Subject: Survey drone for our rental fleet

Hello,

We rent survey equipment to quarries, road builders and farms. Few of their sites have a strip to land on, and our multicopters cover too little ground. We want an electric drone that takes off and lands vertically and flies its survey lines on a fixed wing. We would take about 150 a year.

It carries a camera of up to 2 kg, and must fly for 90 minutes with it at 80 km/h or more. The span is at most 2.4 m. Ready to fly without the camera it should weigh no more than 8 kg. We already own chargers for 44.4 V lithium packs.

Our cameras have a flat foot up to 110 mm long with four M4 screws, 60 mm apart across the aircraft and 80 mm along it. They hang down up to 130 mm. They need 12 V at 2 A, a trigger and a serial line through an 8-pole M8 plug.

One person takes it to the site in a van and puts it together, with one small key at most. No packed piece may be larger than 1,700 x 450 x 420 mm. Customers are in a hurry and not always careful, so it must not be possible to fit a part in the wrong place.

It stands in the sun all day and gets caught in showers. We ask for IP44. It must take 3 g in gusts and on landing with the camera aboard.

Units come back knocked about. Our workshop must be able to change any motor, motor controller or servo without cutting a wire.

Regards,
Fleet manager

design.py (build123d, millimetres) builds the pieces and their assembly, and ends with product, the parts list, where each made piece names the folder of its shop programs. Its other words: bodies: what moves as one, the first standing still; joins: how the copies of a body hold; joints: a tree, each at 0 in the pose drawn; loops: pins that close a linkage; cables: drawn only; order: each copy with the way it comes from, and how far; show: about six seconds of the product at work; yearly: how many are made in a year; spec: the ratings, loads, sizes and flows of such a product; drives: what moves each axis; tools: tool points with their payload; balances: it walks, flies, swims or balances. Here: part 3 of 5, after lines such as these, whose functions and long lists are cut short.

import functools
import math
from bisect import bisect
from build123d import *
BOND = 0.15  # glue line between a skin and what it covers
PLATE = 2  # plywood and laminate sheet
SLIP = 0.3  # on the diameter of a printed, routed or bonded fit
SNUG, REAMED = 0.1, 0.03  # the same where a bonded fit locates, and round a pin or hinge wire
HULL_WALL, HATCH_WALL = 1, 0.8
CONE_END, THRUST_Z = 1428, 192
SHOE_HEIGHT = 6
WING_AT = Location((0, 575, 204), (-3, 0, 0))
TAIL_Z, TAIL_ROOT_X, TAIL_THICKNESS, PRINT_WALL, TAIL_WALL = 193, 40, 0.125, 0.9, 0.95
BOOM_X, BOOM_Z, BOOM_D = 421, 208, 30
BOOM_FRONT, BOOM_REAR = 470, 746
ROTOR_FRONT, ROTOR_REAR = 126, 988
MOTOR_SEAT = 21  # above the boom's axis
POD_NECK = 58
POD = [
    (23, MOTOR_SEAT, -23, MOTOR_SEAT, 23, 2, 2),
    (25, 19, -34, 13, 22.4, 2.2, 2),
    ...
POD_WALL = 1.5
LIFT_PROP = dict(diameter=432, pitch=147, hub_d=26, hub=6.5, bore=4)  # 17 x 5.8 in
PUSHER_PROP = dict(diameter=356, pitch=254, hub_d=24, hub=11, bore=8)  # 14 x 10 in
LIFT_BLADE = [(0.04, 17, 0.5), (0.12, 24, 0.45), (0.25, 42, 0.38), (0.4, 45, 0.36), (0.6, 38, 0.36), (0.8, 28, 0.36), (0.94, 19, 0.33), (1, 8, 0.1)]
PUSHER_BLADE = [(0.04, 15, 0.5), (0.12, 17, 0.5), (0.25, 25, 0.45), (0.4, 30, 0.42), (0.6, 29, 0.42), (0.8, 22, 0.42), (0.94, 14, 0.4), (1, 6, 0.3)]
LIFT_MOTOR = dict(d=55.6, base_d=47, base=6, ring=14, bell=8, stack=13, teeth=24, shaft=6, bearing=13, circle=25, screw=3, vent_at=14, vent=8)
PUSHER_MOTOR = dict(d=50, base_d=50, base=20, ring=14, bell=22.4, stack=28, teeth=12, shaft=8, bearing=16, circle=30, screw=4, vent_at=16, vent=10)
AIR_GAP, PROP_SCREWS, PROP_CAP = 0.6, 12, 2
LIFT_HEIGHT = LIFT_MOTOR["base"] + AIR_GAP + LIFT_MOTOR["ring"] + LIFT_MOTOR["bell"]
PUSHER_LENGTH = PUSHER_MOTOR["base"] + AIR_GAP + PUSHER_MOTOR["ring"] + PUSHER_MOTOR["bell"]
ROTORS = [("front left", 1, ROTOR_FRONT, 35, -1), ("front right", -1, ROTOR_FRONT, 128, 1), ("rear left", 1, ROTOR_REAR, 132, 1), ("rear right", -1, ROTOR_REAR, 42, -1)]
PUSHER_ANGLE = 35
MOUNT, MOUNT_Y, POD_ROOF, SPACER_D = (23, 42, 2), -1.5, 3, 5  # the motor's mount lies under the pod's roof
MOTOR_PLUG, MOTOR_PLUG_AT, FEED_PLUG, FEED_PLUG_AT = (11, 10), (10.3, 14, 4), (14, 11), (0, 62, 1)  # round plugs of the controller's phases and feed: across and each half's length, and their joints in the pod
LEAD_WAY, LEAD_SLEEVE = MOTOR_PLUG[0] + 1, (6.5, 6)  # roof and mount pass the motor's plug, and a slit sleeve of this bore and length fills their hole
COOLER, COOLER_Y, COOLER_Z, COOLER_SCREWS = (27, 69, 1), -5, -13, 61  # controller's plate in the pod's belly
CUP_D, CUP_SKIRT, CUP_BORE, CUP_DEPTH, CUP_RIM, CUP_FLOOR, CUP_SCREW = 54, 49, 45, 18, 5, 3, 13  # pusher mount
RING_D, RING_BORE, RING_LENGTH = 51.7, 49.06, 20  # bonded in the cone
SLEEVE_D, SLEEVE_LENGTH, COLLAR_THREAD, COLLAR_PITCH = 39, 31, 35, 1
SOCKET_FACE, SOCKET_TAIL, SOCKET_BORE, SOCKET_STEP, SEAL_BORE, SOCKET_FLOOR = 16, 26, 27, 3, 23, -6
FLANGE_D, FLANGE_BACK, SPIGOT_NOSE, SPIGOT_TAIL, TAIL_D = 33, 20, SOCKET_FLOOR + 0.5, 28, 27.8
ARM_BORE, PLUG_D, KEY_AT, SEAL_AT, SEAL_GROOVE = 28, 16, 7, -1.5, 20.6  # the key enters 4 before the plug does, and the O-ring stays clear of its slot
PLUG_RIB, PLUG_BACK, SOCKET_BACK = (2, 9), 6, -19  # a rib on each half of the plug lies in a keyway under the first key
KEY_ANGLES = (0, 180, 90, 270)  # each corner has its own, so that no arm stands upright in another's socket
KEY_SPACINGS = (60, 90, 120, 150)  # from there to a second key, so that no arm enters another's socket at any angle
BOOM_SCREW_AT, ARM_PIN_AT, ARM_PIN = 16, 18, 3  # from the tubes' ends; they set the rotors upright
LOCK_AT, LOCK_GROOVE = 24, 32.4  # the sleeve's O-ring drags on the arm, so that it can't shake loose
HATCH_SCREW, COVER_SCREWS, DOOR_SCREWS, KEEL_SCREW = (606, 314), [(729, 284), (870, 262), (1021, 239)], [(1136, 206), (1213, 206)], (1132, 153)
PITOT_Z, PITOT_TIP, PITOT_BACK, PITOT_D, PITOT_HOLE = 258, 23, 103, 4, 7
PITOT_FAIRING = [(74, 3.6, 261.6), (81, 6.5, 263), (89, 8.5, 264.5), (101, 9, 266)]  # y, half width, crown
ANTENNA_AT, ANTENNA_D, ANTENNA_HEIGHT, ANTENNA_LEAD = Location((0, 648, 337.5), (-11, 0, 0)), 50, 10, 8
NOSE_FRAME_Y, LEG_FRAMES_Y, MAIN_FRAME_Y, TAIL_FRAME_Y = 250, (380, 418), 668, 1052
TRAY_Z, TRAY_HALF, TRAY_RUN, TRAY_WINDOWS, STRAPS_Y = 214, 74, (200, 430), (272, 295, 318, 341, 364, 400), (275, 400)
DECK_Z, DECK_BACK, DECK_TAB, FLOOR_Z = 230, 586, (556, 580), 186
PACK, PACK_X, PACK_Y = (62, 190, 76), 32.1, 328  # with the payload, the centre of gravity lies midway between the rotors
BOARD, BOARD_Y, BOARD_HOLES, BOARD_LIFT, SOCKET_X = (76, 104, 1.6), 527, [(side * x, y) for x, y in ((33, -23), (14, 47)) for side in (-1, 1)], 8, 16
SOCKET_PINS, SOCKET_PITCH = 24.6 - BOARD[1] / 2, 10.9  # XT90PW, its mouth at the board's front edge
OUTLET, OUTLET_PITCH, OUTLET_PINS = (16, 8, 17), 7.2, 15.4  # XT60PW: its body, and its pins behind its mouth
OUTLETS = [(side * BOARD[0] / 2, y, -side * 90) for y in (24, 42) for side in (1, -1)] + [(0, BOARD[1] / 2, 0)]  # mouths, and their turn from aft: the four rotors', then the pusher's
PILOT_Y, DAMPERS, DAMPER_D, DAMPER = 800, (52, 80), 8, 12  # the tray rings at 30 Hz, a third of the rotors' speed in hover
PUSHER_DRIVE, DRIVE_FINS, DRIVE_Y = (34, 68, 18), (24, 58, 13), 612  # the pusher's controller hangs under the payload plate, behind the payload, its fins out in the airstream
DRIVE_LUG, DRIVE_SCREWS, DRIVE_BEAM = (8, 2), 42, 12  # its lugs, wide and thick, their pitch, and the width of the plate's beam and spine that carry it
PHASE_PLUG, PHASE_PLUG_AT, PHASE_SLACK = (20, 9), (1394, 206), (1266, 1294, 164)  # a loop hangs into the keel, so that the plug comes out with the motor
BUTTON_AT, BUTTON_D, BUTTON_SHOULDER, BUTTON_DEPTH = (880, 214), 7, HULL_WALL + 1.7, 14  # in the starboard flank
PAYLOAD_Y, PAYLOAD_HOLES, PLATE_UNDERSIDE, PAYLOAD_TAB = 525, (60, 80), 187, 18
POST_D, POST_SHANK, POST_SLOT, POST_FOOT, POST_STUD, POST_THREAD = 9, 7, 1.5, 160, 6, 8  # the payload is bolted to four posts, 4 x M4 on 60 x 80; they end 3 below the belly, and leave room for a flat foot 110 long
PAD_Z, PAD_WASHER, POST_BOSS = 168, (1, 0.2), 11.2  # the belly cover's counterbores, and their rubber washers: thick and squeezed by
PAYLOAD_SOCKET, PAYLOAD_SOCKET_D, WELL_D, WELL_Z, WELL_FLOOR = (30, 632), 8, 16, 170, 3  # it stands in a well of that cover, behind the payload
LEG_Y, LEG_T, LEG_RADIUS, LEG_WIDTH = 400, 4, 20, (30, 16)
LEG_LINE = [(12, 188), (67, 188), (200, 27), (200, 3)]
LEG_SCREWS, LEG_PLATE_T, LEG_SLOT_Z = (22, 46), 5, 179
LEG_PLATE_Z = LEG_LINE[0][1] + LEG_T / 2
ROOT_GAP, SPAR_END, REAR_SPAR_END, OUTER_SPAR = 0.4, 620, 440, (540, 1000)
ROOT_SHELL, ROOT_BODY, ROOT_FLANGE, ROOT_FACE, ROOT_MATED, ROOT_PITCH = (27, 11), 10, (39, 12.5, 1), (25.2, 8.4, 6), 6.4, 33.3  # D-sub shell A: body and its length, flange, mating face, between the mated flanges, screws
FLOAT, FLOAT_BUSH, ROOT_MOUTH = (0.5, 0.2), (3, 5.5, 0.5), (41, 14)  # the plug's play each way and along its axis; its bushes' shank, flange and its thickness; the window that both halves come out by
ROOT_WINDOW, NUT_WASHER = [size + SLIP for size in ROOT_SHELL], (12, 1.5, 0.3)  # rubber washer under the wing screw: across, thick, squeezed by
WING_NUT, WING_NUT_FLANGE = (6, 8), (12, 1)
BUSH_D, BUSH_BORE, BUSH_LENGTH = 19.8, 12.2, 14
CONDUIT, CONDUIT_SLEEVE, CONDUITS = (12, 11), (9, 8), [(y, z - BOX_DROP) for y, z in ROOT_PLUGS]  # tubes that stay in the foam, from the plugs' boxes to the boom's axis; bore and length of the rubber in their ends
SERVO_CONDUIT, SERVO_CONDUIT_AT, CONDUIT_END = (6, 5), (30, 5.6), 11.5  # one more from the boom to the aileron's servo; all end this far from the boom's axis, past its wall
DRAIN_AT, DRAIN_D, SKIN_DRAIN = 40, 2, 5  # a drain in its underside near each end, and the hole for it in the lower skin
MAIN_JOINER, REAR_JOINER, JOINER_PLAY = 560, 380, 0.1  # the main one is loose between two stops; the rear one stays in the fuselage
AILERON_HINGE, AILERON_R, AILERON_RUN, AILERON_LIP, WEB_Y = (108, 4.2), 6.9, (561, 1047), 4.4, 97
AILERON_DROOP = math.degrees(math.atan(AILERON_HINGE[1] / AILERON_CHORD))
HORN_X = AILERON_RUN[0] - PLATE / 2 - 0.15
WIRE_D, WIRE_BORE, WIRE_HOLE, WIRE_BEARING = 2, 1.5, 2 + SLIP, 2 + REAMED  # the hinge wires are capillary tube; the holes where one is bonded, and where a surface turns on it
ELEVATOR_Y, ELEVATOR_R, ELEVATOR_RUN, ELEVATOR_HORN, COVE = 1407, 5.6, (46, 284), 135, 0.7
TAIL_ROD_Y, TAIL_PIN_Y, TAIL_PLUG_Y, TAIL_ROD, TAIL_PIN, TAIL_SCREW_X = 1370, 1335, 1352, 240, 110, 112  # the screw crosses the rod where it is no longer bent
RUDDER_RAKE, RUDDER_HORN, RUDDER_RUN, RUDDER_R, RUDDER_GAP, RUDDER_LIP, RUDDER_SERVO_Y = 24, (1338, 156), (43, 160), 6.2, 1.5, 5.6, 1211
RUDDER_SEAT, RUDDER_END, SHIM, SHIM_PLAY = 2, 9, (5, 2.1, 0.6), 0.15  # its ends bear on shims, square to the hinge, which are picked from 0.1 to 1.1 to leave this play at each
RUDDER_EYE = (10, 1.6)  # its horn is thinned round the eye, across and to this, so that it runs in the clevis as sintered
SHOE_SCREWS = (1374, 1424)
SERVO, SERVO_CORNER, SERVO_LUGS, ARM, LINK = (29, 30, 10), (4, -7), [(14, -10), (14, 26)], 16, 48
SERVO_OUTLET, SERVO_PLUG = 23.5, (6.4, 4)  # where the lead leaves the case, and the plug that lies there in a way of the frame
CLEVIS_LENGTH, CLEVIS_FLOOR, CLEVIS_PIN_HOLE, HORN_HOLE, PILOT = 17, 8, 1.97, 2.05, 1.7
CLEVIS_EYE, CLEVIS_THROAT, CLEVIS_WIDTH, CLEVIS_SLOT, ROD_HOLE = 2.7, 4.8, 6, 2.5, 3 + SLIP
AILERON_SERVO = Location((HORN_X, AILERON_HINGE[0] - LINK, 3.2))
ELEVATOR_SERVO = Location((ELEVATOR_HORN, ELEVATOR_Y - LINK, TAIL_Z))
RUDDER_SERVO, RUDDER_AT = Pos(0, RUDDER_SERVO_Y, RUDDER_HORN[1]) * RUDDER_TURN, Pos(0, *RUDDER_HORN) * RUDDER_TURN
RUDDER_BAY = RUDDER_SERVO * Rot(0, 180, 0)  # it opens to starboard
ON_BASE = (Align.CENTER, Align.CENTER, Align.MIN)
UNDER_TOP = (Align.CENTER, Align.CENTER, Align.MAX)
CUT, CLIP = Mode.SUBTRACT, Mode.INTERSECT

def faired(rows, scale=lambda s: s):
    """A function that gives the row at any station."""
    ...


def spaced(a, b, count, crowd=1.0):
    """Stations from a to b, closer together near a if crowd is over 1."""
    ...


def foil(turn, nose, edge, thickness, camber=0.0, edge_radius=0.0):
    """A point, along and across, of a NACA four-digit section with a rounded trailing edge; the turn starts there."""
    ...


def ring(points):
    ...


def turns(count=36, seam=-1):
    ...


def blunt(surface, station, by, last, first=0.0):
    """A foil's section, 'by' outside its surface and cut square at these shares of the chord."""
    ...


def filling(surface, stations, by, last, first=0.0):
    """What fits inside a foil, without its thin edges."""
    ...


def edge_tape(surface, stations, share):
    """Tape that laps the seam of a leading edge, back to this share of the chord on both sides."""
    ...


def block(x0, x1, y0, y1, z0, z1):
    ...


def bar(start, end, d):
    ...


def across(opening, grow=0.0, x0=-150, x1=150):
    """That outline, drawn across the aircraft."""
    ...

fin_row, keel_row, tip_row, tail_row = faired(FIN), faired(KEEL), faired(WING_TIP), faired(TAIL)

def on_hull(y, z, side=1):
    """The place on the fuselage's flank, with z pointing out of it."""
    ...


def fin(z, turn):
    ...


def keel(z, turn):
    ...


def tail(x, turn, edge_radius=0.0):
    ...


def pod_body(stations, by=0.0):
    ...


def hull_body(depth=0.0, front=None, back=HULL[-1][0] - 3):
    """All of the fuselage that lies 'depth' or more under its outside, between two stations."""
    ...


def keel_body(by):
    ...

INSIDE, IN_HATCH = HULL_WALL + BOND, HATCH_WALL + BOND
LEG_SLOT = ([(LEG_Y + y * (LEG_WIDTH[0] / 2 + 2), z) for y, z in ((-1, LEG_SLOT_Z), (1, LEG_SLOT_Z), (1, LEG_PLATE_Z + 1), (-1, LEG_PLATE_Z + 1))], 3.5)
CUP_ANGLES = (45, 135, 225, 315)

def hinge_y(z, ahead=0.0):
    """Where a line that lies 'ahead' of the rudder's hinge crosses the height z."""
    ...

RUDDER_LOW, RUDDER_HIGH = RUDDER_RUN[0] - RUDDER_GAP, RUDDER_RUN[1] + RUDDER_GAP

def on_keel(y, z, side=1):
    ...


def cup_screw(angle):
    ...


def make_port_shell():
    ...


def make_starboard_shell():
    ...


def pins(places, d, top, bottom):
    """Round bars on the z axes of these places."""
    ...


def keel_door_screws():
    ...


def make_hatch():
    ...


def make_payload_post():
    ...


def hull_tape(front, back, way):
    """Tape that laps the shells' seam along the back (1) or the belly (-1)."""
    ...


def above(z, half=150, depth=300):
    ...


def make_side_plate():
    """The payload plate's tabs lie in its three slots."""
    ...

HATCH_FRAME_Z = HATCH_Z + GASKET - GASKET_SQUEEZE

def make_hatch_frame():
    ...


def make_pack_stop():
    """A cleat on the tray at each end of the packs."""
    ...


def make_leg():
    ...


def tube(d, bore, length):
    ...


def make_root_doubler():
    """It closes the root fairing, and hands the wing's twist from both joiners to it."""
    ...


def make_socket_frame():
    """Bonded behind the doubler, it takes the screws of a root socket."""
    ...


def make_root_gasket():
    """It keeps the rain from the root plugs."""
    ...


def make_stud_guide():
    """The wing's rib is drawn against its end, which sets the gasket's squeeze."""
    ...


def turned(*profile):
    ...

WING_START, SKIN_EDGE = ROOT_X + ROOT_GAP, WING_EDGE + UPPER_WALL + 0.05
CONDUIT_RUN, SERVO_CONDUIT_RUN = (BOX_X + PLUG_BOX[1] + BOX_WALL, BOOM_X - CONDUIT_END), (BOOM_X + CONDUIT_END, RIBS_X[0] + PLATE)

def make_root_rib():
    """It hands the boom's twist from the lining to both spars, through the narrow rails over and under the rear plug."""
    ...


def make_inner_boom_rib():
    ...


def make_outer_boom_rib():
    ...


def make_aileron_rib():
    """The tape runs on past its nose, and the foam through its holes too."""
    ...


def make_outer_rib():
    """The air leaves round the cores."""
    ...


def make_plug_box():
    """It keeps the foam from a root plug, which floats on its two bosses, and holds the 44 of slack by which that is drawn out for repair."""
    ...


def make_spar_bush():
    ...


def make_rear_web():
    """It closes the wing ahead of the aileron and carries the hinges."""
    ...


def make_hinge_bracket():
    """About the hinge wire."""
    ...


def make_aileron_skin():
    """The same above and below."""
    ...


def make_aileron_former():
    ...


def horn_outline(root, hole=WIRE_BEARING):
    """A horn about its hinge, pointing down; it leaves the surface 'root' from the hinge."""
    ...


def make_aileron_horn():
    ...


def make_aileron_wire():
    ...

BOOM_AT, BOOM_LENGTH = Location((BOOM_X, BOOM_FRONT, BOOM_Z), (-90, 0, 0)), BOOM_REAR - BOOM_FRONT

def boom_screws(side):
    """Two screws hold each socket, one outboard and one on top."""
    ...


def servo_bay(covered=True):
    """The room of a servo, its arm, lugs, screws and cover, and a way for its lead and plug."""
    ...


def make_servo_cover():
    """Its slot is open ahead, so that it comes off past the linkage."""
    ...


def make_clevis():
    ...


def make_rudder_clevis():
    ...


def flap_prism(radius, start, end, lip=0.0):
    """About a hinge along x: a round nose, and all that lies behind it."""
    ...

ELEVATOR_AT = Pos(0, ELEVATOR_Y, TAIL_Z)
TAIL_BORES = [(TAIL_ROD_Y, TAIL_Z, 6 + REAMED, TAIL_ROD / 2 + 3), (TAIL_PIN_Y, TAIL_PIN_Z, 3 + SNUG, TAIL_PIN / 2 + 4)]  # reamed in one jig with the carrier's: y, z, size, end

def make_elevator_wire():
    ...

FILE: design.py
def make_tail_carrier():
    """It joins both tail fairings; a dowel in its middle places and clocks the rod."""
    section = Face(Plane.YZ.offset(TAIL_ROOT_X).to_local_coords(blunt(tail, TAIL_ROOT_X, -BOND, 0.54, 0.08)))
    with BuildPart() as part:
        with BuildSketch(Plane.YZ):
            add(section)
            for y, z, d, _ in TAIL_BORES:
                with Locations((y, z)):
                    Circle(d / 2, mode=CUT)
            with Locations((TAIL_PLUG_Y, TAIL_Z)):
                Rectangle(10.4, 5, mode=CUT)
        extrude(amount=TAIL_ROOT_X, both=True)
        with Locations((0, TAIL_PLUG_Y, TAIL_Z)):
            Box(52, 26, 30, mode=CUT)
        with Locations((0, TAIL_ROD_Y + 15, TAIL_Z), (0, TAIL_PIN_Y - 14, TAIL_Z)):
            Box(52, 20, 30, mode=CUT)
        add(bar((0, TAIL_ROD_Y - 6, TAIL_Z), (0, TAIL_ROD_Y + 6, TAIL_Z), 2 + BOND), mode=CUT)
    return part.part


def make_tail_rod():
    with BuildPart() as part:
        Cylinder(3, TAIL_ROD)
        add([bar((0, -4, z), (0, 4, z), 2.5) for z in (TAIL_SCREW_X, -TAIL_SCREW_X)], mode=CUT)  # M2.5
        add(bar((-4, 0, 0), (4, 0, 0), 2 + REAMED), mode=CUT)
    return part.part


def make_tail_pin():
    return tube(3, 0, TAIL_PIN)


def on_hinge(z):
    return Vector(0, hinge_y(z), z)


def rudder_seats():
    """The rudder's two thrust faces, with z pointing away from it and x aft."""
    up = (on_hinge(1) - on_hinge(0)).normalized()
    return [Plane(on_hinge(z - way * RUDDER_SEAT), x_dir=up.cross(Vector(1, 0, 0)), z_dir=up * way).location for z, way in zip(RUDDER_RUN, (-1, 1))]


def make_rudder():
    outside, inside, horn = keel_body(HULL_WALL), keel_body(0), horn_outline(5.2)
    shape = flap_prism(RUDDER_R, -150, 50).moved(RUDDER_AT) & block(-20, 20, 1300, 1500, *RUDDER_RUN)
    room = flap_prism(RUDDER_R - HULL_WALL, -150, 50).moved(RUDDER_AT) & block(-20, 20, 1300, 1500, RUDDER_RUN[0] + RUDDER_END - 3, RUDDER_RUN[1] - RUDDER_END) & inside
    with BuildPart() as part:
        add(outside)
        add(shape, mode=CLIP)
        add(room, mode=CUT)
        extrude(RUDDER_AT * Plane.YZ.location * horn, amount=PLATE / 2, both=True)
        add([bar((side * RUDDER_EYE[1] / 2, 0, -ARM), (side * PLATE, 0, -ARM), RUDDER_EYE[0]).moved(RUDDER_AT) for side in (1, -1)], mode=CUT)
        add([block(-10, SHIM[0] / 2 + 1, -10, 10, 0, 10).moved(seat) for seat in rudder_seats()], mode=CUT)
        add(bar(on_hinge(30), on_hinge(170), WIRE_BEARING), mode=CUT)
        add([bar((0, hinge_y(z) + 13, z - RUDDER_END - 1), (0, hinge_y(z) + 13, z + RUDDER_END + 1), 4) for z in RUDDER_RUN], mode=CUT)  # lets the powder out
    return part.part


POST_TOP, WIRE_TOP = 174, 171


def make_rudder_post():
    """It carries the rudder and the shoe."""
    inside = filling(keel, spaced(SHOE_HEIGHT - 2, POST_TOP + 2, 14), -BOND, 0.9, 0.05)
    outline = across(([(1350, SHOE_HEIGHT - BOND), (1440, SHOE_HEIGHT - BOND), (1440, RUDDER_LOW), (hinge_y(RUDDER_LOW, RUDDER_LIP), RUDDER_LOW), (hinge_y(RUDDER_HIGH, RUDDER_LIP), RUDDER_HIGH), (1352, RUDDER_HIGH), (1352, POST_TOP), (hinge_y(POST_TOP, 17), POST_TOP), (hinge_y(60, 17), 60), (1350, 30)], 0))
    cove = bar(on_hinge(20), on_hinge(180), 2 * (RUDDER_R + COVE)) & block(-20, 20, 1300, 1500, RUDDER_LOW, RUDDER_HIGH)
    with BuildPart() as part:
        add(inside)
        add(outline, mode=CLIP)
        add(cove, mode=CUT)
        add(pins(rudder_seats(), SHIM[0], 7, SHIM[2] + SHIM_PLAY))
        add(across(([(SHOE_SCREWS[0] - 16, 20), (SHOE_SCREWS[0] + 6, 20), (SHOE_SCREWS[0] + 6, 12), (hinge_y(12, 6), 12), (hinge_y(35, 6), 35), (SHOE_SCREWS[0] - 10, 35)], 2)), mode=CUT)
        add(bar(on_hinge(0), on_hinge(WIRE_TOP), WIRE_HOLE), mode=CUT)
        add([bar((0, y, 0), (0, y, SHOE_HEIGHT + 9), PILOT) for y in SHOE_SCREWS], mode=CUT)
    return part.part


def make_rudder_wire():
    return tube(WIRE_D, WIRE_BORE, round((on_hinge(WIRE_TOP) - on_hinge(SHOE_HEIGHT)).length - 2))


def make_skid_shoe():
    nose, edge, _ = keel_row(SHOE_HEIGHT)
    with BuildPart() as part:
        with BuildSketch():
            with Locations((0, (nose + edge) / 2)):
                SlotOverall(round(edge - nose) + 2, 11, rotation=90)
        extrude(amount=SHOE_HEIGHT - BOND)
        fillet(part.edges().group_by(Axis.Z)[0], 2)
        with Locations([Location((0, y, 0), (180, 0, 0)) for y in SHOE_SCREWS]):
            CounterBoreHole(1.25, 2.4, 3)
    return part.part


def make_rudder_servo_frame():
    """Bonded to the port shell; two posts carry the keel cover."""
    room, bay, (y, z) = filling(keel, spaced(108, 170, 8), -BOND, 0.75, 0.09), servo_bay(False), KEEL_SCREW
    arm = across(([(y - 5, z + 5), (y - 5, z - 4), (RUDDER_SERVO_Y - 6, z - 15), (RUDDER_SERVO_Y - 9, z - 7)], 0), 0, 4, 12)
    with BuildPart() as part:
        add(block(3, 37, -17, 33, 1, 12).moved(RUDDER_BAY))
        add([arm, *pins([on_keel(y, z)], 7, 0, -9), *pins(keel_door_screws(), 6, 0, -13)])
        add(room, mode=CLIP)
        add(bay.moved(RUDDER_BAY), mode=CUT)
        add(pins([on_keel(y, z), *keel_door_screws()], PILOT, 0, -7.6), mode=CUT)
    return part.part


# ---------------------------------------------------------------- Arms


# Profiles as (diameter, z), from the arm's side toward the wing
SOCKET_OUTSIDE = [(COLLAR_THREAD - 1.6, SOCKET_FACE), (COLLAR_THREAD, SOCKET_FACE - 0.8), (COLLAR_THREAD, 3), (FLANGE_D, 3), (FLANGE_D, 0), (TAIL_D, 0), (TAIL_D, 0.4 - SOCKET_TAIL), (TAIL_D - 0.8, -SOCKET_TAIL)]
SOCKET_INSIDE = [
    (SOCKET_BORE + 1.2, SOCKET_FACE), (SOCKET_BORE, SOCKET_FACE - 1.5), (SOCKET_BORE, SOCKET_STEP), (SEAL_BORE + 1.2, SOCKET_STEP), (SEAL_BORE, SOCKET_STEP - 1.5), (SEAL_BORE, SOCKET_FLOOR),
    (PLUG_D + SNUG, SOCKET_FLOOR), (PLUG_D + SNUG, SOCKET_FLOOR - 4), (25, SOCKET_FLOOR - 4), (25, -SOCKET_TAIL),
]
SPIGOT_END = FLANGE_BACK + SPIGOT_TAIL
SPIGOT_OUTSIDE = [
    (TAIL_D - 0.6, SPIGOT_END), (TAIL_D, SPIGOT_END - 0.8), (TAIL_D, FLANGE_BACK), (FLANGE_D, FLANGE_BACK), (FLANGE_D, SOCKET_FACE), (SOCKET_BORE - 0.08, SOCKET_FACE),
    (SOCKET_BORE - 0.08, SOCKET_STEP + 1), (SOCKET_BORE - 1.08, SOCKET_STEP + 0.5), (SEAL_BORE - 0.08, SOCKET_STEP + 0.5), (SEAL_BORE - 0.08, SPIGOT_NOSE + 0.8), (SEAL_BORE - 1.4, SPIGOT_NOSE),
]

SPIGOT_INSIDE = [(25.6, SPIGOT_END), (25.6, FLANGE_BACK - 2), (24.4, FLANGE_BACK - 2), (24.4, KEY_AT + 3), (21, KEY_AT + 3), (21, SOCKET_STEP + 2), (PLUG_D + SNUG, SOCKET_STEP + 2), (PLUG_D + SNUG, SPIGOT_NOSE)]
SLEEVE_THREAD_START, SLEEVE_THREAD_END = 6, 15  # a wrong arm stops 10.5 short, and this thread then can't reach the socket's
SLEEVE_OUTSIDE = [(SLEEVE_D - 5, SLEEVE_LENGTH), (SLEEVE_D - 1.6, SLEEVE_LENGTH - 2), (SLEEVE_D, SLEEVE_LENGTH - 6), (SLEEVE_D, 3), (SLEEVE_D - 1.4, 0.5)]
SLEEVE_INSIDE = [(BOOM_D + 0.4, SLEEVE_LENGTH), (BOOM_D + 0.4, FLANGE_BACK), (COLLAR_THREAD + 0.4, FLANGE_BACK), (COLLAR_THREAD + 0.4, SLEEVE_THREAD_END), (COLLAR_THREAD, SLEEVE_THREAD_END), (COLLAR_THREAD, SLEEVE_THREAD_START + 0.4), (COLLAR_THREAD + 0.8, SLEEVE_THREAD_START), (COLLAR_THREAD + 0.8, 0.5)]
KEY_SLOT, KEY_HOLE, KEY_LENGTH, SEAL_WIDTH = 3.04, 2.97, 6, 2


def keyway(low, high):
    """For the rib of an arm's plug or socket."""
    return block(0, PLUG_RIB[1], -PLUG_RIB[0] / 2, PLUG_RIB[0] / 2, low, high)


def radial(z, d, angles=KEY_ANGLES):
    """Holes through a tube's wall."""
    return [bar((ARM_BORE / 2 - 3, 0, z), (BOOM_D, 0, z), d).rotate(Axis.Z, a) for a in angles]


def collar_socket(corner):
    blank = turned(*SOCKET_OUTSIDE, *SOCKET_INSIDE[::-1])
    with BuildPart() as part:
        add(blank)
        for angle in (0, KEY_SPACINGS[corner]):
            with BuildSketch(Plane(Rot(0, 0, angle) * Plane.YZ.location)):
                with Locations((0, KEY_AT + 9.5)):
                    SlotCenterToCenter(20, KEY_SLOT, rotation=90)
            extrude(amount=COLLAR_THREAD, mode=CUT)
        add(keyway(-SOCKET_TAIL, 0), mode=CUT)
        add(radial(-BOOM_SCREW_AT, 2.5), mode=CUT)  # M2.5
    return part.part


def collar_spigot(corner):
    blank = turned(*SPIGOT_OUTSIDE, *SPIGOT_INSIDE[::-1])
    with BuildPart() as part:
        add(blank)
        with BuildSketch(Plane.XY.offset(SEAL_AT)):
            Circle(SOCKET_BORE / 2)
            Circle(SEAL_GROOVE / 2, mode=CUT)
        extrude(amount=SEAL_WIDTH / 2, both=True, mode=CUT)  # O-ring 20.5 x 1.5
        add([bar((9, 0, KEY_AT), (SOCKET_BORE, 0, KEY_AT), KEY_HOLE).rotate(Axis.Z, a) for a in (0, KEY_SPACINGS[corner])], mode=CUT)
        add(keyway(SPIGOT_NOSE, KEY_AT), mode=CUT)
        add(radial(FLANGE_BACK + ARM_PIN_AT, ARM_PIN + REAMED), mode=CUT)
    return part.part


def make_front_left_socket():
    return collar_socket(0)


def make_front_right_socket():
    return collar_socket(1)


def make_rear_left_socket():
    return collar_socket(2)


def make_rear_right_socket():
    return collar_socket(3)


def make_front_left_spigot():
    return collar_spigot(0)


def make_front_right_spigot():
    return collar_spigot(1)


def make_rear_left_spigot():
    return collar_spigot(2)


def make_rear_right_spigot():
    return collar_spigot(3)


def make_collar_sleeve():
    blank = turned(*SLEEVE_OUTSIDE, *SLEEVE_INSIDE[::-1])
    with BuildPart() as part:
        add(blank)
        with Locations((0, 0, LOCK_AT)):
            Cylinder(LOCK_GROOVE / 2, SEAL_WIDTH, mode=CUT)  # O-ring 30 x 1.5
    return part.part


POD_SPIGOT = 24
FRONT_ARM, REAR_ARM = BOOM_FRONT - ROTOR_FRONT - POD_NECK - FLANGE_BACK, ROTOR_REAR - BOOM_REAR - POD_NECK - FLANGE_BACK


def arm_tube(length):
    """Its underside is -y. The pins' holes are drilled there while the arm lies in its bonding jig."""
    blank = tube(BOOM_D, ARM_BORE, length)
    with BuildPart() as part:
        add(blank)
        for z in (ARM_PIN_AT, length - ARM_PIN_AT):
            add(radial(z, ARM_PIN + REAMED, [-90]), mode=CUT)
    return part.part


def cooler_screws():
    return [(0, COOLER_Y + end * COOLER_SCREWS / 2) for end in (-1, 1)]


def make_pod():
    """The rotor's axis is z and the arm lies along +y."""
    nacelle, inner = pod_body(spaced(0, len(POD) - 1, 25)), pod_body(spaced(0.5, len(POD) - 1.6, 22), -POD_WALL)
    with BuildPart() as room:
        add(inner)
        add(block(-30, 30, -70, 70, -20, MOTOR_SEAT - POD_ROOF), mode=CLIP)
        with BuildSketch(Plane.XY.offset(COOLER_Z + 2)):
            with Locations((0, COOLER_Y)):
                SlotOverall(COOLER[1] + 4, COOLER[0] + 4, rotation=90)
        extrude(amount=-8, mode=CUT)
        add([bar((x, y, -20), (x, y, COOLER_Z + 7), 6) for x, y in cooler_screws()], mode=CUT)
    with BuildPart() as part:
        add([nacelle, bar((0, POD_NECK - 1, 0), (0, POD_NECK + POD_SPIGOT, 0), TAIL_D)])
        add(room.part, mode=CUT)
        add(bar((0, POD_NECK - 12, 0), (0, POD_NECK + POD_SPIGOT, 0), ARM_BORE - 4.2), mode=CUT)
        add(bar((0, POD_NECK + ARM_PIN_AT, 0), (0, POD_NECK + ARM_PIN_AT, -BOOM_D), ARM_PIN + REAMED), mode=CUT)
        with BuildSketch(Plane.XY.offset(MOTOR_SEAT - POD_ROOF)):
            with Locations((0, MOUNT_Y)):
                RectangleRounded(MOUNT[0] + 0.6, MOUNT[1] + 0.6, 6)
        extrude(amount=-6, mode=CUT)
        with BuildSketch(Plane.XY.offset(MOTOR_SEAT)):
            with PolarLocations(LIFT_MOTOR["circle"] / 2, 4, 45):
                Circle((SPACER_D + SNUG) / 2)
            with Locations((0, -LIFT_MOTOR["vent_at"])):
                Circle(LEAD_WAY / 2)
        extrude(amount=-POD_ROOF - 1, mode=CUT)
        with BuildSketch(Plane.XY.offset(COOLER_Z)):
            with Locations((0, COOLER_Y)):
                SlotOverall(COOLER[1] + 0.6, COOLER[0] + 0.6, rotation=90)
        extrude(amount=-8, mode=CUT)
        with BuildSketch(Plane.XY.offset(COOLER_Z)):
            with Locations((0, COOLER_Y)):
                RectangleRounded(23.6, 52, 6)
        extrude(amount=8, mode=CUT)
        add([bar((x, y, COOLER_Z - 1), (x, y, COOLER_Z + 8), PILOT) for x, y in cooler_screws()], mode=CUT)
    return part.part


def make_motor_mount():
    """It goes in through the pod's belly. The motor's screws draw it against four spacers in the roof, which so lies between motor and mount."""
    with BuildPart() as part:
        with BuildSketch():
            with Locations((0, MOUNT_Y)):
                RectangleRounded(MOUNT[0], MOUNT[1], 6)
            with PolarLocations(LIFT_MOTOR["circle"] / 2, 4, 45):
                Circle(3.2 / 2, mode=CUT)  # motor base, 4 x M3 on 25
            with Locations((0, -LIFT_MOTOR["vent_at"])):
                Circle((LEAD_WAY + SLIP) / 2, mode=CUT)
        extrude(amount=MOUNT[2])
    return part.part


def make_cooling_plate():
    with BuildPart() as part:
        with BuildSketch():
            SlotOverall(COOLER[1], COOLER[0], rotation=90)
            with GridLocations(0, COOLER_SCREWS, 1, 2):
                Circle(1.2, mode=CUT)
        extrude(amount=COOLER[2])
    return part.part


def make_propeller_cap():
    with BuildPart() as part:
        with BuildSketch():
            Circle(10)
            with GridLocations(PROP_SCREWS, 0, 2, 1):
                Circle(1.6, mode=CUT)
        extrude(amount=PROP_CAP)
    return part.part


def make_power_board():
    with BuildPart() as part:
        with BuildSketch():
            RectangleRounded(BOARD[0], BOARD[1], 3)
            with Locations(BOARD_HOLES):
                Circle(1.6, mode=CUT)
            with Locations((SOCKET_X, SOCKET_PINS), (-SOCKET_X, SOCKET_PINS)):
                with GridLocations(SOCKET_PITCH, 0, 2, 1):
                    Circle(1.9, mode=CUT)
            with Locations([Location((x, y), turn) * Pos(0, -OUTLET_PINS) for x, y, turn in OUTLETS]):
                with GridLocations(OUTLET_PITCH, 0, 2, 1):
                    Circle(1.35, mode=CUT)
        extrude(amount=BOARD[2])
    return part.part


# ---------------------------------------------------------------- Bought units and standard parts


def propeller(diameter, pitch, hub_d, hub, bore, blade, hand, screws=0):
    """Two twisted blades along x on a hub that stands on z = 0; hand 1 pulls toward +z when it turns anticlockwise."""
    row = faired(blade)

    def surface(r, turn):
        chord, ahead = row(2 * r / diameter)
        root = min(1, r / (0.13 * diameter))
        along, off = foil(turn, -ahead * chord, (1 - ahead) * chord, 0.06 * chord + 0.4 + 0.7 * hub * (1 - root) ** 2, 0.03 * chord * root)
        angle = math.atan(pitch / (2 * math.pi * max(r, 0.15 * diameter))) * root
        return Vector(r, -hand * (along * math.cos(angle) + off * math.sin(angle)), hub / 2 + off * math.cos(angle) - along * math.sin(angle))

    one = Solid.make_loft([ring([surface(r, t) for t in turns(14)]) for r in spaced(diameter / 2, hub_d / 3, 18, 1.25)])
    with BuildPart() as part:
        Cylinder(hub_d / 2, hub, align=ON_BASE)
        add([one, one.rotate(Axis.Z, 180)])
        Hole(bore / 2 + 0.02)
        if screws:
            with GridLocations(screws, 0, 2, 1):
                Hole(1.6)
    return part.part


def make_clockwise_propeller():
    return propeller(**LIFT_PROP, blade=LIFT_BLADE, hand=-1, screws=PROP_SCREWS)


def make_anticlockwise_propeller():
    return propeller(**LIFT_PROP, blade=LIFT_BLADE, hand=1, screws=PROP_SCREWS)


def make_pusher_propeller():
    return propeller(**PUSHER_PROP, blade=PUSHER_BLADE, hand=-1)


def bearing_seats(m):
    return 2.5, m["base"] + 1 + m["stack"] - 4


def motor_base(m):
    """The foot and bearing tube of an outrunner; it stands on z = 0."""
    with BuildPart() as part:
        Cylinder(m["base_d"] / 2, m["base"], align=ON_BASE)
        if m["base"] > 10:
            with Locations((0, 0, 7)):
                Cylinder(m["base_d"] / 2 - 1.5, m["base"], align=ON_BASE, mode=CUT)
        else:
            with Locations((0, 0, m["base"] / 2)):
                with PolarLocations(m["base_d"] / 2, 12, 15):
                    Cylinder(1.3, 6, rotation=(0, 90, 0), mode=CUT)
        Cylinder(m["bearing"] / 2 + 1.5, bearing_seats(m)[1] + 5, align=ON_BASE)
        Hole(m["bearing"] / 2)
        with PolarLocations(m["circle"] / 2, 4, 45):
            Hole(m["screw"] / 2)
        with PolarLocations(m["vent_at"], 4):
            Hole(m["vent"] / 2 + 0.1)
    return part.part


def motor_stator(m):
    """Laminated teeth with their windings."""
    reach, hub = m["d"] / 2 - 3.8, m["bearing"] / 2 + 1.5
    with BuildPart() as part:
        with BuildSketch(Plane.XY.offset(m["base"] + 1)):
            Circle(reach)
            Circle(hub, mode=CUT)
            with PolarLocations(reach, m["teeth"]):
                Rectangle(reach - 2, 1.4, mode=CUT)
        extrude(amount=m["stack"])
    return part.part


def motor_ring(m):
    """The steel yoke with its magnets."""
    with BuildPart() as part:
        with BuildSketch(Plane.XY.offset(m["base"] + AIR_GAP)):
            Circle(m["d"] / 2)
            Circle(m["d"] / 2 - 3.4, mode=CUT)
            with PolarLocations(m["d"] / 2 - 3.4, m["teeth"] * 7 // 6):
                Rectangle(3.6, 1, mode=CUT)
        extrude(amount=m["ring"])
    return part.part


def motor_bell(m, nose_d, nose, screws=0):
    """The spoked bell, its shaft and the propeller's seat."""
    low = m["base"] + AIR_GAP + m["ring"]
    top, d, inner = low + m["bell"], m["d"], bearing_seats(m)[1] + 5
    blank = turned((0, 0.8), (m["shaft"] + 2, 0.8), (m["shaft"] + 2, 2.5), (m["shaft"], 2.5), (m["shaft"], inner), (m["shaft"] + 2, inner), (m["shaft"] + 2, inner + 1), (22, inner + 1), (24, top - 4.5), (d - 5, top - 7.5), (d - 5, low), (d, low), (d, top - 6.5), (d - 6, top - 4), (24, top - 1.5), (22, top), (nose_d, top), (nose_d, top + nose), (0, top + nose))
    with BuildPart() as part:
        add(blank)
        with PolarLocations(d / 4 + 4.6, 6, 30):
            Hole(d / 4 - 8.6)
        if screws:
            with Locations((0, 0, top)):
                with GridLocations(screws, 0, 2, 1):
                    Cylinder(1.5, top - inner - 1, align=UNDER_TOP, mode=CUT)
    return part.part


def motor_bearing(m):
    return tube(m["bearing"], m["shaft"], 5)


def lead_sleeve(m, length):
    return tube(m["vent"] + 2, m["vent"], length)


def make_servo_case():
    (x, y), (length, width, height) = SERVO_CORNER, SERVO
    with BuildPart() as part:
        add(block(x, x + length, y, y + width, -height / 2, height / 2))
        fillet(part.edges().filter_by(Axis.X), 1.5)
        add(block(SERVO_LUGS[0][0] - 3.5, SERVO_LUGS[0][0] + 3.5, y - 6, y + width + 6, -1, 1))
        with Locations(SERVO_LUGS):
            Hole(1.2)
        add(bar((x, 0, 0), (x + 6, 0, 0), 5.05), mode=CUT)
    return part.part


def make_servo_arm():
    with BuildPart() as part:
        with BuildSketch(Plane.YZ):
            Polygon((-3.5, 0), (-2.6, -ARM), (2.6, -ARM), (3.5, 0), align=None)
            with Locations((0, -ARM)):
                Circle(2.6)
                Circle(WIRE_BEARING / 2, mode=CUT)
        extrude(amount=1, both=True)
        add([bar((-1.5, 0, 0), (2, 0, 0), 7.4), bar((0, 0, 0), (SERVO_CORNER[0] + 6, 0, 0), 5)])
    return part.part


def case(width, length, height, radius, ports=0):
    """A boxed unit on z = 0, with sockets in its ends."""
    with BuildPart() as part:
        with BuildSketch():
            RectangleRounded(width, length, radius)
        extrude(amount=height)
        if ports:
            with Locations((0, 0, height / 2)):
                with GridLocations(width / (ports + 0.6), length, ports, 2):
                    Box(width / (ports + 2), 6, 4.2, mode=CUT)
    return part.part


def make_pusher_controller():
    """Its heat sink stands on its back, and its base has a lug on each side."""
    blank, (width, length, height) = case(*PUSHER_DRIVE, 2), DRIVE_FINS
    with BuildPart() as part:
        add(blank)
        with BuildSketch(Plane.XY.offset(PUSHER_DRIVE[2])):
            RectangleRounded(width, length, 1.6)
        extrude(amount=height)
        with Locations((0, 0, PUSHER_DRIVE[2] + height)):
            with GridLocations(3.4, 0, 6, 1):
                Box(2.2, length, height - 4, align=UNDER_TOP, mode=CUT)
        with BuildSketch():
            SlotCenterToCenter(DRIVE_SCREWS, DRIVE_LUG[0])
            with GridLocations(DRIVE_SCREWS, 0, 2, 1):
                Circle(1.7, mode=CUT)
        extrude(amount=DRIVE_LUG[1])
    return part.part


def make_battery():
    with BuildPart() as part:
        Box(*PACK, align=ON_BASE)
        fillet(part.edges().filter_by(Axis.Y), 5)
    return part.part


def make_strap():
    width, height = 2 * PACK_X + PACK[0], PACK[2] + PLATE
    with BuildPart() as part:
        with BuildSketch(Plane.XZ) as band:
            Rectangle(width + 2, height + 2)
            fillet(band.vertices().group_by(Axis.Y)[-1], 6)
            with BuildSketch(mode=Mode.PRIVATE) as room:
                Rectangle(width, height)
                fillet(room.vertices().group_by(Axis.Y)[-1], 5)
            add(room.sketch, mode=CUT)
        extrude(amount=10, both=True)
    return part.part


def shroud(width, height, depth, mouth):
    """The hollow half of a connector: its face is z = 0 and its body lies below."""
    with BuildPart() as part:
        with BuildSketch():
            RectangleRounded(width, height, height / 5)
        extrude(amount=-depth)
        with BuildSketch():
            RectangleRounded(width - 1.8, height - 1.8, height / 8)
        extrude(amount=-mouth, mode=CUT)
    return part.part


def plug(width, height, depth, nose, gap=0.0, body=None):
    """The half that goes into a shroud of these sizes: its nose lies below z = 0."""
    with BuildPart() as part:
        with BuildSketch(Plane.XY.offset(gap)):
            RectangleRounded(*(body or (width, height)), height / 5)
        extrude(amount=depth)
        with BuildSketch(Plane.XY.offset(gap)):
            RectangleRounded(width - 1.9, height - 1.9, height / 8)
        extrude(amount=-nose - gap)
    return part.part


def d_sub(grow, hole):
    """Its flange lies on z = 0, its body below, and its shell, 'grow' outside the mating face, above."""
    width, height, length = ROOT_FACE
    with BuildPart() as part:
        with BuildSketch():
            RectangleRounded(*ROOT_FLANGE[:2], 2.5)
            with GridLocations(ROOT_PITCH, 0, 2, 1):
                Circle(hole / 2, mode=CUT)
        extrude(amount=ROOT_FLANGE[2])
        with BuildSketch():
            RectangleRounded(*ROOT_SHELL, 2.3)
        extrude(amount=-ROOT_BODY)
        with BuildSketch(Plane.XY.offset(ROOT_FLANGE[2])):
            RectangleRounded(width + 2 * grow, height + 2 * grow, 2.5 + grow)
        extrude(amount=length)
    return part.part


def make_root_socket():
    """The lead-in on its nose draws the floating plug into line."""
    blank = d_sub(-0.05, 3)
    with BuildPart() as part:
        add(blank)
        chamfer(part.edges().group_by(Axis.Z)[-1], FLOAT[0] + 0.2)
    return part.part


def make_root_plug():
    blank = d_sub(0.5, FLOAT_BUSH[0] + 2 * FLOAT[0])
    with BuildPart() as part:
        add(blank)
        with BuildSketch(Plane.XY.offset(ROOT_FLANGE[2])):
            RectangleRounded(*ROOT_FACE[:2], 2.5)
        extrude(amount=ROOT_FACE[2], mode=CUT)
    return part.part


BUSH_SHANK = ROOT_FLANGE[2] + FLOAT[1]


def make_float_bush():
    """The screw clamps it, and not the plug's flange."""
    shank, flange, thickness = FLOAT_BUSH
    return turned((2.3, 0), (shank, 0), (shank, BUSH_SHANK), (flange, BUSH_SHANK), (flange, BUSH_SHANK + thickness), (2.3, BUSH_SHANK + thickness))


def make_spar_plug():
    """It keeps the foam out of the rear spar."""
    return turned((0, 0), (10, 0), (10, -5), (12 - SNUG, -5), (12 - SNUG, 0), (14, 0), (14, 1), (0, 1))


def round_connector(low, high, *profile):
    """With its polarising rib between these heights."""
    blank = turned(*profile)
    with BuildPart() as part:
        add([blank, block(PLUG_D / 2 - 1, PLUG_RIB[1] - 0.05, 0.05 - PLUG_RIB[0] / 2, PLUG_RIB[0] / 2 - 0.05, low, high)])
    return part.part


def make_arm_socket():
    return round_connector(SOCKET_BACK, SOCKET_FLOOR, (0, SOCKET_BACK), (PLUG_D, SOCKET_BACK), (PLUG_D, SOCKET_FLOOR), (PLUG_D - 3, SOCKET_FLOOR), (PLUG_D - 3, SOCKET_FLOOR - 6.5), (0, SOCKET_FLOOR - 6.5))


def make_arm_plug():
    return round_connector(SPIGOT_NOSE, PLUG_BACK, (0, SOCKET_FLOOR - 6.3), (PLUG_D - 3.1, SOCKET_FLOOR - 6.3), (PLUG_D - 3.1, SPIGOT_NOSE), (PLUG_D, SPIGOT_NOSE), (PLUG_D, PLUG_BACK), (0, PLUG_BACK))


def lead_socket(d, length):
    """The hollow half of a round plug on a lead: its face is z = 0, and a flat keys it."""
    with BuildPart() as part:
        Cylinder(d / 2, length, align=UNDER_TOP)
        with BuildSketch():
            Circle(d / 2 - 1)
            add(above(d / 2 - 2), mode=CUT)
        extrude(amount=-6, mode=CUT)
    return part.part


def lead_plug(d, length):
    with BuildPart() as part:
        Cylinder(d / 2, length, align=ON_BASE)
        with BuildSketch():
            Circle(d / 2 - 1.05)
            add(above(d / 2 - 2.05), mode=CUT)
        extrude(amount=-5.8)
    return part.part


def make_payload_socket():
    """Its flange, with the seal under it, lies on z = 0, and its cap stands below."""
    d = PAYLOAD_SOCKET_D
    return turned((0, -8), (d + 2, -8), (d + 2, -2), (d + 4, -2), (d + 4, 0), (d, 0), (d, 11), (0, 11))


def joiner(d, bore, length):
    """Both ends have a lead-in."""
    return turned((bore, 0), (d - 1, 0), (d, 2), (d, length - 2), (d - 1, length), (bore, length))


def make_antenna():
    with BuildPart() as part:
        Cylinder(ANTENNA_D / 2, ANTENNA_HEIGHT, align=ON_BASE)
        fillet(part.edges().group_by(Axis.Z)[-1], 6)
    return part.part


def make_antenna_grommet():
    """For a hole of 5 in the skin, whose outside is z = 0."""
    return turned((2.8, 1), (8, 1), (8, -0.1), (5.2, -0.1), (5.2, 0.1 - HULL_WALL), (8, 0.1 - HULL_WALL), (8, -1 - HULL_WALL), (2.8, -1 - HULL_WALL))


def make_pitot_tube():
    length, nut = PITOT_BACK - PITOT_TIP, PITOT_BACK - PITOT_FAIRING[0][0]
    return turned((0, 0), (PITOT_D, 0), (PITOT_D, nut + 0.2), (5.5, nut + 0.4), (5.5, nut + 3), (3.5, nut + 3.5), (3.5, length - 2), (2, length), (1.2, length), (1.2, length - 10), (0, length - 10))


def make_foot():
    with BuildPart() as part:
        Box(LEG_T + 3, LEG_WIDTH[1] + 3, 10, align=ON_BASE)
        fillet(part.edges().filter_by(Axis.Z), 2)
        chamfer(part.edges().group_by(Axis.Z)[0], 1)
        with Locations((0, 0, LEG_LINE[-1][1])):
            Box(LEG_T, LEG_WIDTH[1], 10, align=ON_BASE, mode=CUT)
    return part.part


def leg_seal():
    """A bead of sealant that fills the slot round the port leg."""
    front, back = LEG_Y - 30, LEG_Y + 30
    outside, inside, slot, leg = hull_body(0, front, back), hull_body(HULL_WALL + 1, front, back), across(LEG_SLOT, x0=0), make_leg()
    with BuildPart() as part:
        add(outside)
        add(slot, mode=CLIP)
        add(inside, mode=CUT)
        add(leg.moved(Pos(0, LEG_Y, 0)), mode=CUT)
    return part.part


def screw(d, length, head_d, head, kind):
    """A cap, button or tapping screw."""
    crown = {"cap": [(head_d, head - 0.3), (head_d - 0.5, head)], "button": [(head_d, 0.15 * head), (0.8 * head_d, 0.65 * head), (0.45 * head_d, head)], "tapping": [(head_d, 0.55 * head), (0.67 * head_d, head)]}[kind]
    tip = [(0.4, -length), (d, 0.8 * d - length)] if kind == "tapping" else [(0.77 * d, -length), (d, 0.12 * d - length)]
    blank = turned((0, -length), *tip, (d, 0), (head_d, 0), *crown, (0, head))
    with BuildPart() as part:
        add(blank)
        with BuildSketch(Plane.XY.offset(head)):
            if kind == "tapping":
                Rectangle(d, 0.5)
                Rectangle(0.5, d)
            else:
                RegularPolygon((0.4 if kind == "cap" else 0.31) * d, 6, major_radius=False)
        extrude(amount=-0.55 * head, mode=CUT)
    return part.part


def cap_screw(d, length):
    return screw(d, length, {3: 5.5, 4: 7}[d], d, "cap")


def button_screw(d, length):
    return screw(d, length, 1.9 * d, 0.55 * d, "button")


def tapping_screw(length):
    return screw(2.2, length, 4.2, 1.83, "tapping")


def dowel(d, length):
    return turned((0, 0), (0.8 * d, 0), (d, 0.1 * d), (d, length - 0.1 * d), (0.8 * d, length), (0, length))


def make_clevis_pin():
    """Its knurled end bites into one cheek of the clevis."""
    blank = dowel(2, CLEVIS_WIDTH)
    with BuildPart() as part:
        add(blank)
        with Locations((0, 0, CLEVIS_WIDTH)):
            with PolarLocations(1, 8):
                Box(0.2, 0.25, CLEVIS_WIDTH - CLEVIS_SLOT, mode=CUT)
    return part.part


def make_damper():
    return turned((0, 3.6), (3, 3.6), (3, 0), (DAMPER_D, 0), (DAMPER_D, DAMPER), (3, DAMPER), (3, DAMPER - 3.6), (0, DAMPER - 3.6))


def insert(d):
    return turned((d, -4), (d + 1, -4), (d + 1, 0), (d, 0))


def make_thumb_screw():
    return turned((0, -7), (3, -7), (3, 0), (5, 0), (5, 1), (7.5, 1), (7.5, 3.5), (0, 3.5))


WING_SCREW, WING_THREAD = 55, 9


def make_wing_screw():
    """Its waisted shank runs in the rubber washer, which its thread can't pass."""
    return turned((0, -WING_SCREW), (3, -WING_SCREW), (4, 0.5 - WING_SCREW), (4, WING_THREAD - WING_SCREW), (3, WING_THREAD + 0.5 - WING_SCREW), (3, 0), (10, 0), (10, 4), (16, 4), (16, 11), (0, 11))


def make_wing_nut():
    """Its flange lies behind the root rib, on z = 0, and its end is closed against the foam."""
    (flange, thickness), (d, length) = WING_NUT_FLANGE, WING_NUT
    return turned((4, 0.2 - PLATE), (d, 0.2 - PLATE), (d, 0), (flange, 0), (flange, thickness), (d, thickness), (d, length), (0, length), (0, length - 0.8), (4, length - 0.8))


def clinch_nut(d, shank, body, height):
    return turned((d, -0.9), (shank, -0.9), (shank, 0), (body, 0), (body, height), (d, height))


def make_dome_nut():
    with BuildPart() as part:
        with BuildSketch():
            RegularPolygon(6.5, 6, major_radius=False)
        extrude(amount=6.4)
        Cylinder(6.15, 16, align=ON_BASE)
        fillet(part.edges().group_by(Axis.Z)[-1], 6)
        Cylinder(4, 9.6, align=ON_BASE, mode=CUT)
    return part.part


def make_board_spacer():
    with BuildPart() as part:
        with BuildSketch():
            RegularPolygon(2.75, 6, major_radius=False)
            Circle(1.5, mode=CUT)
        extrude(amount=BOARD_LIFT)
    return part.part


def o_ring(bore, cord=1.5):
    with BuildPart() as part:
        Torus((bore + cord) / 2, cord / 2)
    return part.part


def make_button():
    return turned((0, -BUTTON_DEPTH), (9.5, -BUTTON_DEPTH), (9.5, -BUTTON_SHOULDER), (BUTTON_D, -BUTTON_SHOULDER), (BUTTON_D, 3), (5, 3), (5, 5), (0, 5))


def panel_nut(d):
    with BuildPart() as part:
        with BuildSketch():
            RegularPolygon(d / 2 + 1.5, 6, major_radius=False)
            Circle(d / 2, mode=CUT)
        extrude(amount=2)
    return part.part


# ---------------------------------------------------------------- Places

SIDES, HERE, FLIP, ABOUT = (1, -1), Location(), Rot(0, 180, 0), Rot(0, 0, 180)
FORWARD, AFT, TO_PORT = Rot(90, 0, 0), Rot(-90, 0, 0), Rot(0, 90, 0)
AILERON_AT = WING_AT * Pos(0, *AILERON_HINGE)
PUSHER_AT = Pos(0, CONE_END, THRUST_Z) * AFT
PUSHER_SEAT = PUSHER_AT * Pos(0, 0, CUP_RIM)
PUSHER_TURNED = PUSHER_SEAT * Rot(0, 0, PUSHER_ANGLE)
PUSHER_HUB = PUSHER_LENGTH + PUSHER_PROP["hub"]
PODS = [Location((side * BOOM_X, y, BOOM_Z), (0, 0, 0 if y == ROTOR_FRONT else 180)) for _, side, y, _, _ in ROTORS]
BOOMS = [Pos((side - 1) * BOOM_X, 0, 0) * BOOM_AT for side in SIDES]
COLLARS = [(Pos(side * BOOM_X, BOOM_FRONT, BOOM_Z) if y == ROTOR_FRONT else Pos(side * BOOM_X, BOOM_REAR, BOOM_Z) * ABOUT) * FORWARD for _, side, y, _, _ in ROTORS]
KEYED = [p * Rot(0, 0, angle) for p, angle in zip(COLLARS, KEY_ANGLES)]
KEYS = [p * Rot(0, 0, angle) for p, spacing in zip(KEYED, KEY_SPACINGS) for angle in (0, spacing)]
BOOM_SCREWS = [p * q for side, p in zip(SIDES, BOOMS) for q in boom_screws(side)]
ARM_PINS = [p * Pos(0, 0.1 - BOOM_D / 2, FLANGE_BACK + z) * AFT for p, length in zip(COLLARS, (FRONT_ARM, FRONT_ARM, REAR_ARM, REAR_ARM)) for z in (ARM_PIN_AT, length - ARM_PIN_AT)]
STATORS = [p * Pos(0, 0, MOTOR_SEAT) for p in PODS]
BELLS = [Location((side * BOOM_X, y, BOOM_Z + MOTOR_SEAT), (0, 0, angle)) for _, side, y, angle, _ in ROTORS]
BOARD_Z = DECK_Z + PLATE + BOARD_LIFT
PACK_PLUGS = [Pos(side * SOCKET_X, BOARD_Y - BOARD[1] / 2, BOARD_Z + BOARD[2] + 5) * FORWARD for side in SIDES]
DRIVE_PLUGS = [Location((x, BOARD_Y + y, BOARD_Z + BOARD[2] + OUTLET[1] / 2), (0, 0, turn)) * AFT for x, y, turn in OUTLETS]
FLOOR, TRAY, PILOT_Z = FLOOR_Z + PLATE, TRAY_Z + PLATE, FLOOR_Z + PLATE + DAMPER
BUTTON = on_hull(*BUTTON_AT, -1)
SKIN_PLAY = Pos(0, 0, 0.05)  # paint under a screw's head
WASHER = 0.5  # wave and nylon washers
PLATE_TOP, LEG_PLATE_TOP = PLATE_UNDERSIDE + PLATE, LEG_PLATE_Z + LEG_PLATE_T
CONE_SCREWS = [cup_screw(a) * Pos(0, 0, (RING_D - CUP_D) / 2) for a in CUP_ANGLES]
PAYLOAD_OUTLET = Pos(*PAYLOAD_SOCKET, WELL_Z)
BUSHES_X = (MAIN_JOINER / 2 + 0.2, OUTER_SPAR[0], SPAR_END - BUSH_LENGTH)  # the first is the joiner's stop
NOSE_SEAM, BELLY_SEAM, SPINE_SEAM, KEEL_SEAM, FIN_SEAM = (20, 455), (MAIN_FRAME_Y, 965), (1055, 1262), (155, 40), (230, 295)  # the runs of the shells' tapes
LEG_BOLTS = [Pos(side * x, LEG_Y, LEG_PLATE_TOP) for side in SIDES for x in LEG_SCREWS]


def upright(y):
    return Plane.XZ.offset(-y - PLATE).location


def edgewise(side, x, thickness=PLATE):
    """A plate that stands along the chord, from x outward."""
    return Plane.YZ.offset(x if side > 0 else -x - thickness).location


def spanwise(side, place, start, end):
    return Pos(start if side > 0 else -end, *place) * TO_PORT


def facing(side, x, place):
    """With z pointing outboard and x aft."""
    return Plane((side * x, *place), x_dir=(0, 1, 0), z_dir=(side, 0, 0)).location


def circle_of(d, angles=CUP_ANGLES):
    return [Rot(0, 0, a) * Pos(d / 2, 0, 0) for a in angles]


def mirrored(side, place):
    p = place.position
    return Pos(side * p.X, p.Y, p.Z)


# Control surfaces: name, side, the servo's shaft, the hinge at the horn, degrees each way
SURFACES = [
    *[(f"{name} aileron", side, WING_AT * mirrored(side, AILERON_SERVO), AILERON_AT * Pos(side * HORN_X, 0, 0), 20) for name, side in zip(("left", "right"), SIDES)],
    *[(f"{name} elevator", side, mirrored(side, ELEVATOR_SERVO), ELEVATOR_AT * Pos(side * ELEVATOR_HORN, 0, 0), 25) for name, side in zip(("left", "right"), SIDES)],
    ("rudder", -1, RUDDER_SERVO, RUDDER_AT, 25),
]
SERVO_SEATS = [(side, at) for _, side, at, _, _ in SURFACES[:4]] + [(1, RUDDER_BAY)]
SERVO_PLUGS = [at * Pos(side * SERVO_OUTLET, SERVO_CORNER[1] - 6, 0) * AFT for side, at in SERVO_SEATS]


def eye(place):
    return (place * Pos(0, 0, -ARM)).position


def clevises(servo, hinge):
    axis = Plane(servo).x_dir
    front = Plane(eye(servo), x_dir=axis, z_dir=axis.cross(eye(hinge) - eye(servo))).location
    return [front, Location(eye(hinge), front.orientation) * ABOUT]


def pushrod(servo, hinge):
    return Plane(eye(servo), z_dir=eye(hinge) - eye(servo)).location * Pos(0, 0, CLEVIS_FLOOR + 0.1)


if __name__ == "__main__":
    root_rib, doubler, root_gasket, side_plate, leg, foot, guide = make_root_rib(), make_root_doubler(), make_root_gasket(), make_side_plate(), make_leg(), make_foot(), make_stud_guide()
    boom_ribs, aileron_rib, outer_rib = (make_inner_boom_rib(), make_outer_boom_rib()), make_aileron_rib(), make_outer_rib()
    web, bracket, bush = make_rear_web(), make_hinge_bracket(), make_spar_bush()

    aileron_skin, former, horn, aileron_wire, elevator_wire = make_aileron_skin(), make_aileron_former(), make_aileron_horn(), make_aileron_wire(), make_elevator_wire()
    spar, rear_spar, outer_spar = tube(22, 20, SPAR_END - WING_START), tube(14, 12, REAR_SPAR_END - WING_START), tube(12, 10, OUTER_SPAR[1] - OUTER_SPAR[0])
    servo, servo_arm, lid, straight_clevis, skew_clevis, short_rod = make_servo_case(), make_servo_arm(), make_servo_cover(), make_clevis(), make_rudder_clevis(), tube(3, 0, LINK - 2 * CLEVIS_FLOOR - 0.2)
    sleeve, seal, lock, arm_socket, arm_plug = make_collar_sleeve(), o_ring(20.5), o_ring(BOOM_D), make_arm_socket(), make_arm_plug()
    front_arm, rear_arm, pod_shell, mount, grommet, cooler, cap = arm_tube(FRONT_ARM), arm_tube(REAR_ARM), make_pod(), make_motor_mount(), tube(LEAD_WAY + SLIP, *LEAD_SLEEVE), make_cooling_plate(), make_propeller_cap()
    base, stator, magnets, bell, bearing = motor_base(LIFT_MOTOR), motor_stator(LIFT_MOTOR), motor_ring(LIFT_MOTOR), motor_bell(LIFT_MOTOR, LIFT_PROP["bore"], 5, PROP_SCREWS), motor_bearing(LIFT_MOTOR)
    clockwise, anticlockwise, pusher_bearing, controller = make_clockwise_propeller(), make_anticlockwise_propeller(), motor_bearing(PUSHER_MOTOR), case(21, 50, 9, 5)
    root_socket, root_plug, tail_socket, tail_plug = make_root_socket(), make_root_plug(), shroud(10.2, 4.8, 14, 7), plug(10.2, 4.8, 12, 6.8, ROOT_GAP, body=(8, 3))
    pack, pack_stop, strap, pack_socket, pack_plug = make_battery(), make_pack_stop(), make_strap(), shroud(21, 10, 20, 9), plug(21, 10, 18, 8.8)
    drive_socket, drive_plug, servo_socket, servo_plug = shroud(*OUTLET, 8), plug(*OUTLET[:2], 14, 7.8), shroud(*SERVO_PLUG, 6, 4), plug(*SERVO_PLUG, 4, 3.8)
    damper, spacer, clinch, post, nut, wing_screw, thumb = make_damper(), make_board_spacer(), clinch_nut(4, 5.4, 7.9, 2), make_payload_post(), make_wing_nut(), make_wing_screw(), make_thumb_screw()
    wave_washer, pad_washer, nut_washer, shim, motor_spacer = tube(9, 4.3, WASHER), tube(POST_D, POST_SHANK, PAD_WASHER[0]), tube(NUT_WASHER[0], 3, NUT_WASHER[1]), tube(*SHIM), tube(SPACER_D, 3.2, POD_ROOF)
    key, pin, small_insert, large_insert, tapping, long_tapping = dowel(3, KEY_LENGTH), make_clevis_pin(), insert(2.5), insert(3), tapping_screw(6.5), tapping_screw(9.5)
    boom_screw, cover_screw, tail_screw, short_screw, drive_screw, prop_screw = button_screw(2.5, 4), button_screw(2.5, 6), button_screw(2.5, 10), button_screw(3, 5), button_screw(3, 6), button_screw(3, 14)
    motor_screw, pusher_screw, leg_screw = cap_screw(3, 10), cap_screw(4, 8), cap_screw(4, 10)
    beam_nut, nylon_washer, belly_screw = clinch_nut(3, 4.2, 6.3, 1.5), tube(7, 3.2, WASHER), button_screw(3, 25)
    motor_socket, motor_plug, feed_socket, feed_plug = lead_socket(*MOTOR_PLUG), lead_plug(*MOTOR_PLUG), lead_socket(*FEED_PLUG), lead_plug(*FEED_PLUG)
    socket_frame, plug_box, float_bush, spar_plug = make_socket_frame(), make_plug_box(), make_float_bush(), make_spar_plug()
    conduit, conduit_sleeve, servo_conduit = tube(*CONDUIT, CONDUIT_RUN[1] - CONDUIT_RUN[0]), tube(CONDUIT[1] - SNUG, *CONDUIT_SLEEVE), tube(*SERVO_CONDUIT, SERVO_CONDUIT_RUN[1] - SERVO_CONDUIT_RUN[0])
    droop, middle, lift_top = Rot(-AILERON_DROOP, 0, 0), sum(AILERON_RUN) / 2, LIFT_HEIGHT + LIFT_PROP["hub"]
    sunk = Pos(0, 0, -INSIDE - 0.2)
    phase_socket, phase_plug, drain_mesh = shroud(*PHASE_PLUG, 16, 8), plug(*PHASE_PLUG, 12, 7.8), tube(SKIN_DRAIN - 0.5, 0, 0.4)

    assembly = Compound(children=[
        HERE * make_starboard_shell(),  # Starboard shell-1
        HERE * make_port_shell(),  # Port shell-1
        HERE * hull_tape(*NOSE_SEAM, -1),  # Nose tape-1
        HERE * hull_tape(*BELLY_SEAM, -1),  # Belly tape-1
        HERE * hull_tape(*SPINE_SEAM, 1),  # Spine tape-1
        HERE * edge_tape(keel, spaced(*KEEL_SEAM, 22), 0.08),  # Keel tape-1
        HERE * edge_tape(fin, spaced(*FIN_SEAM, 10), 0.15),  # Fin tape-1
        HERE * make_hatch(),  # Hatch-1
        Pos(0, 0, HATCH_FRAME_Z) * make_hatch_frame(),  # Hatch frame-1
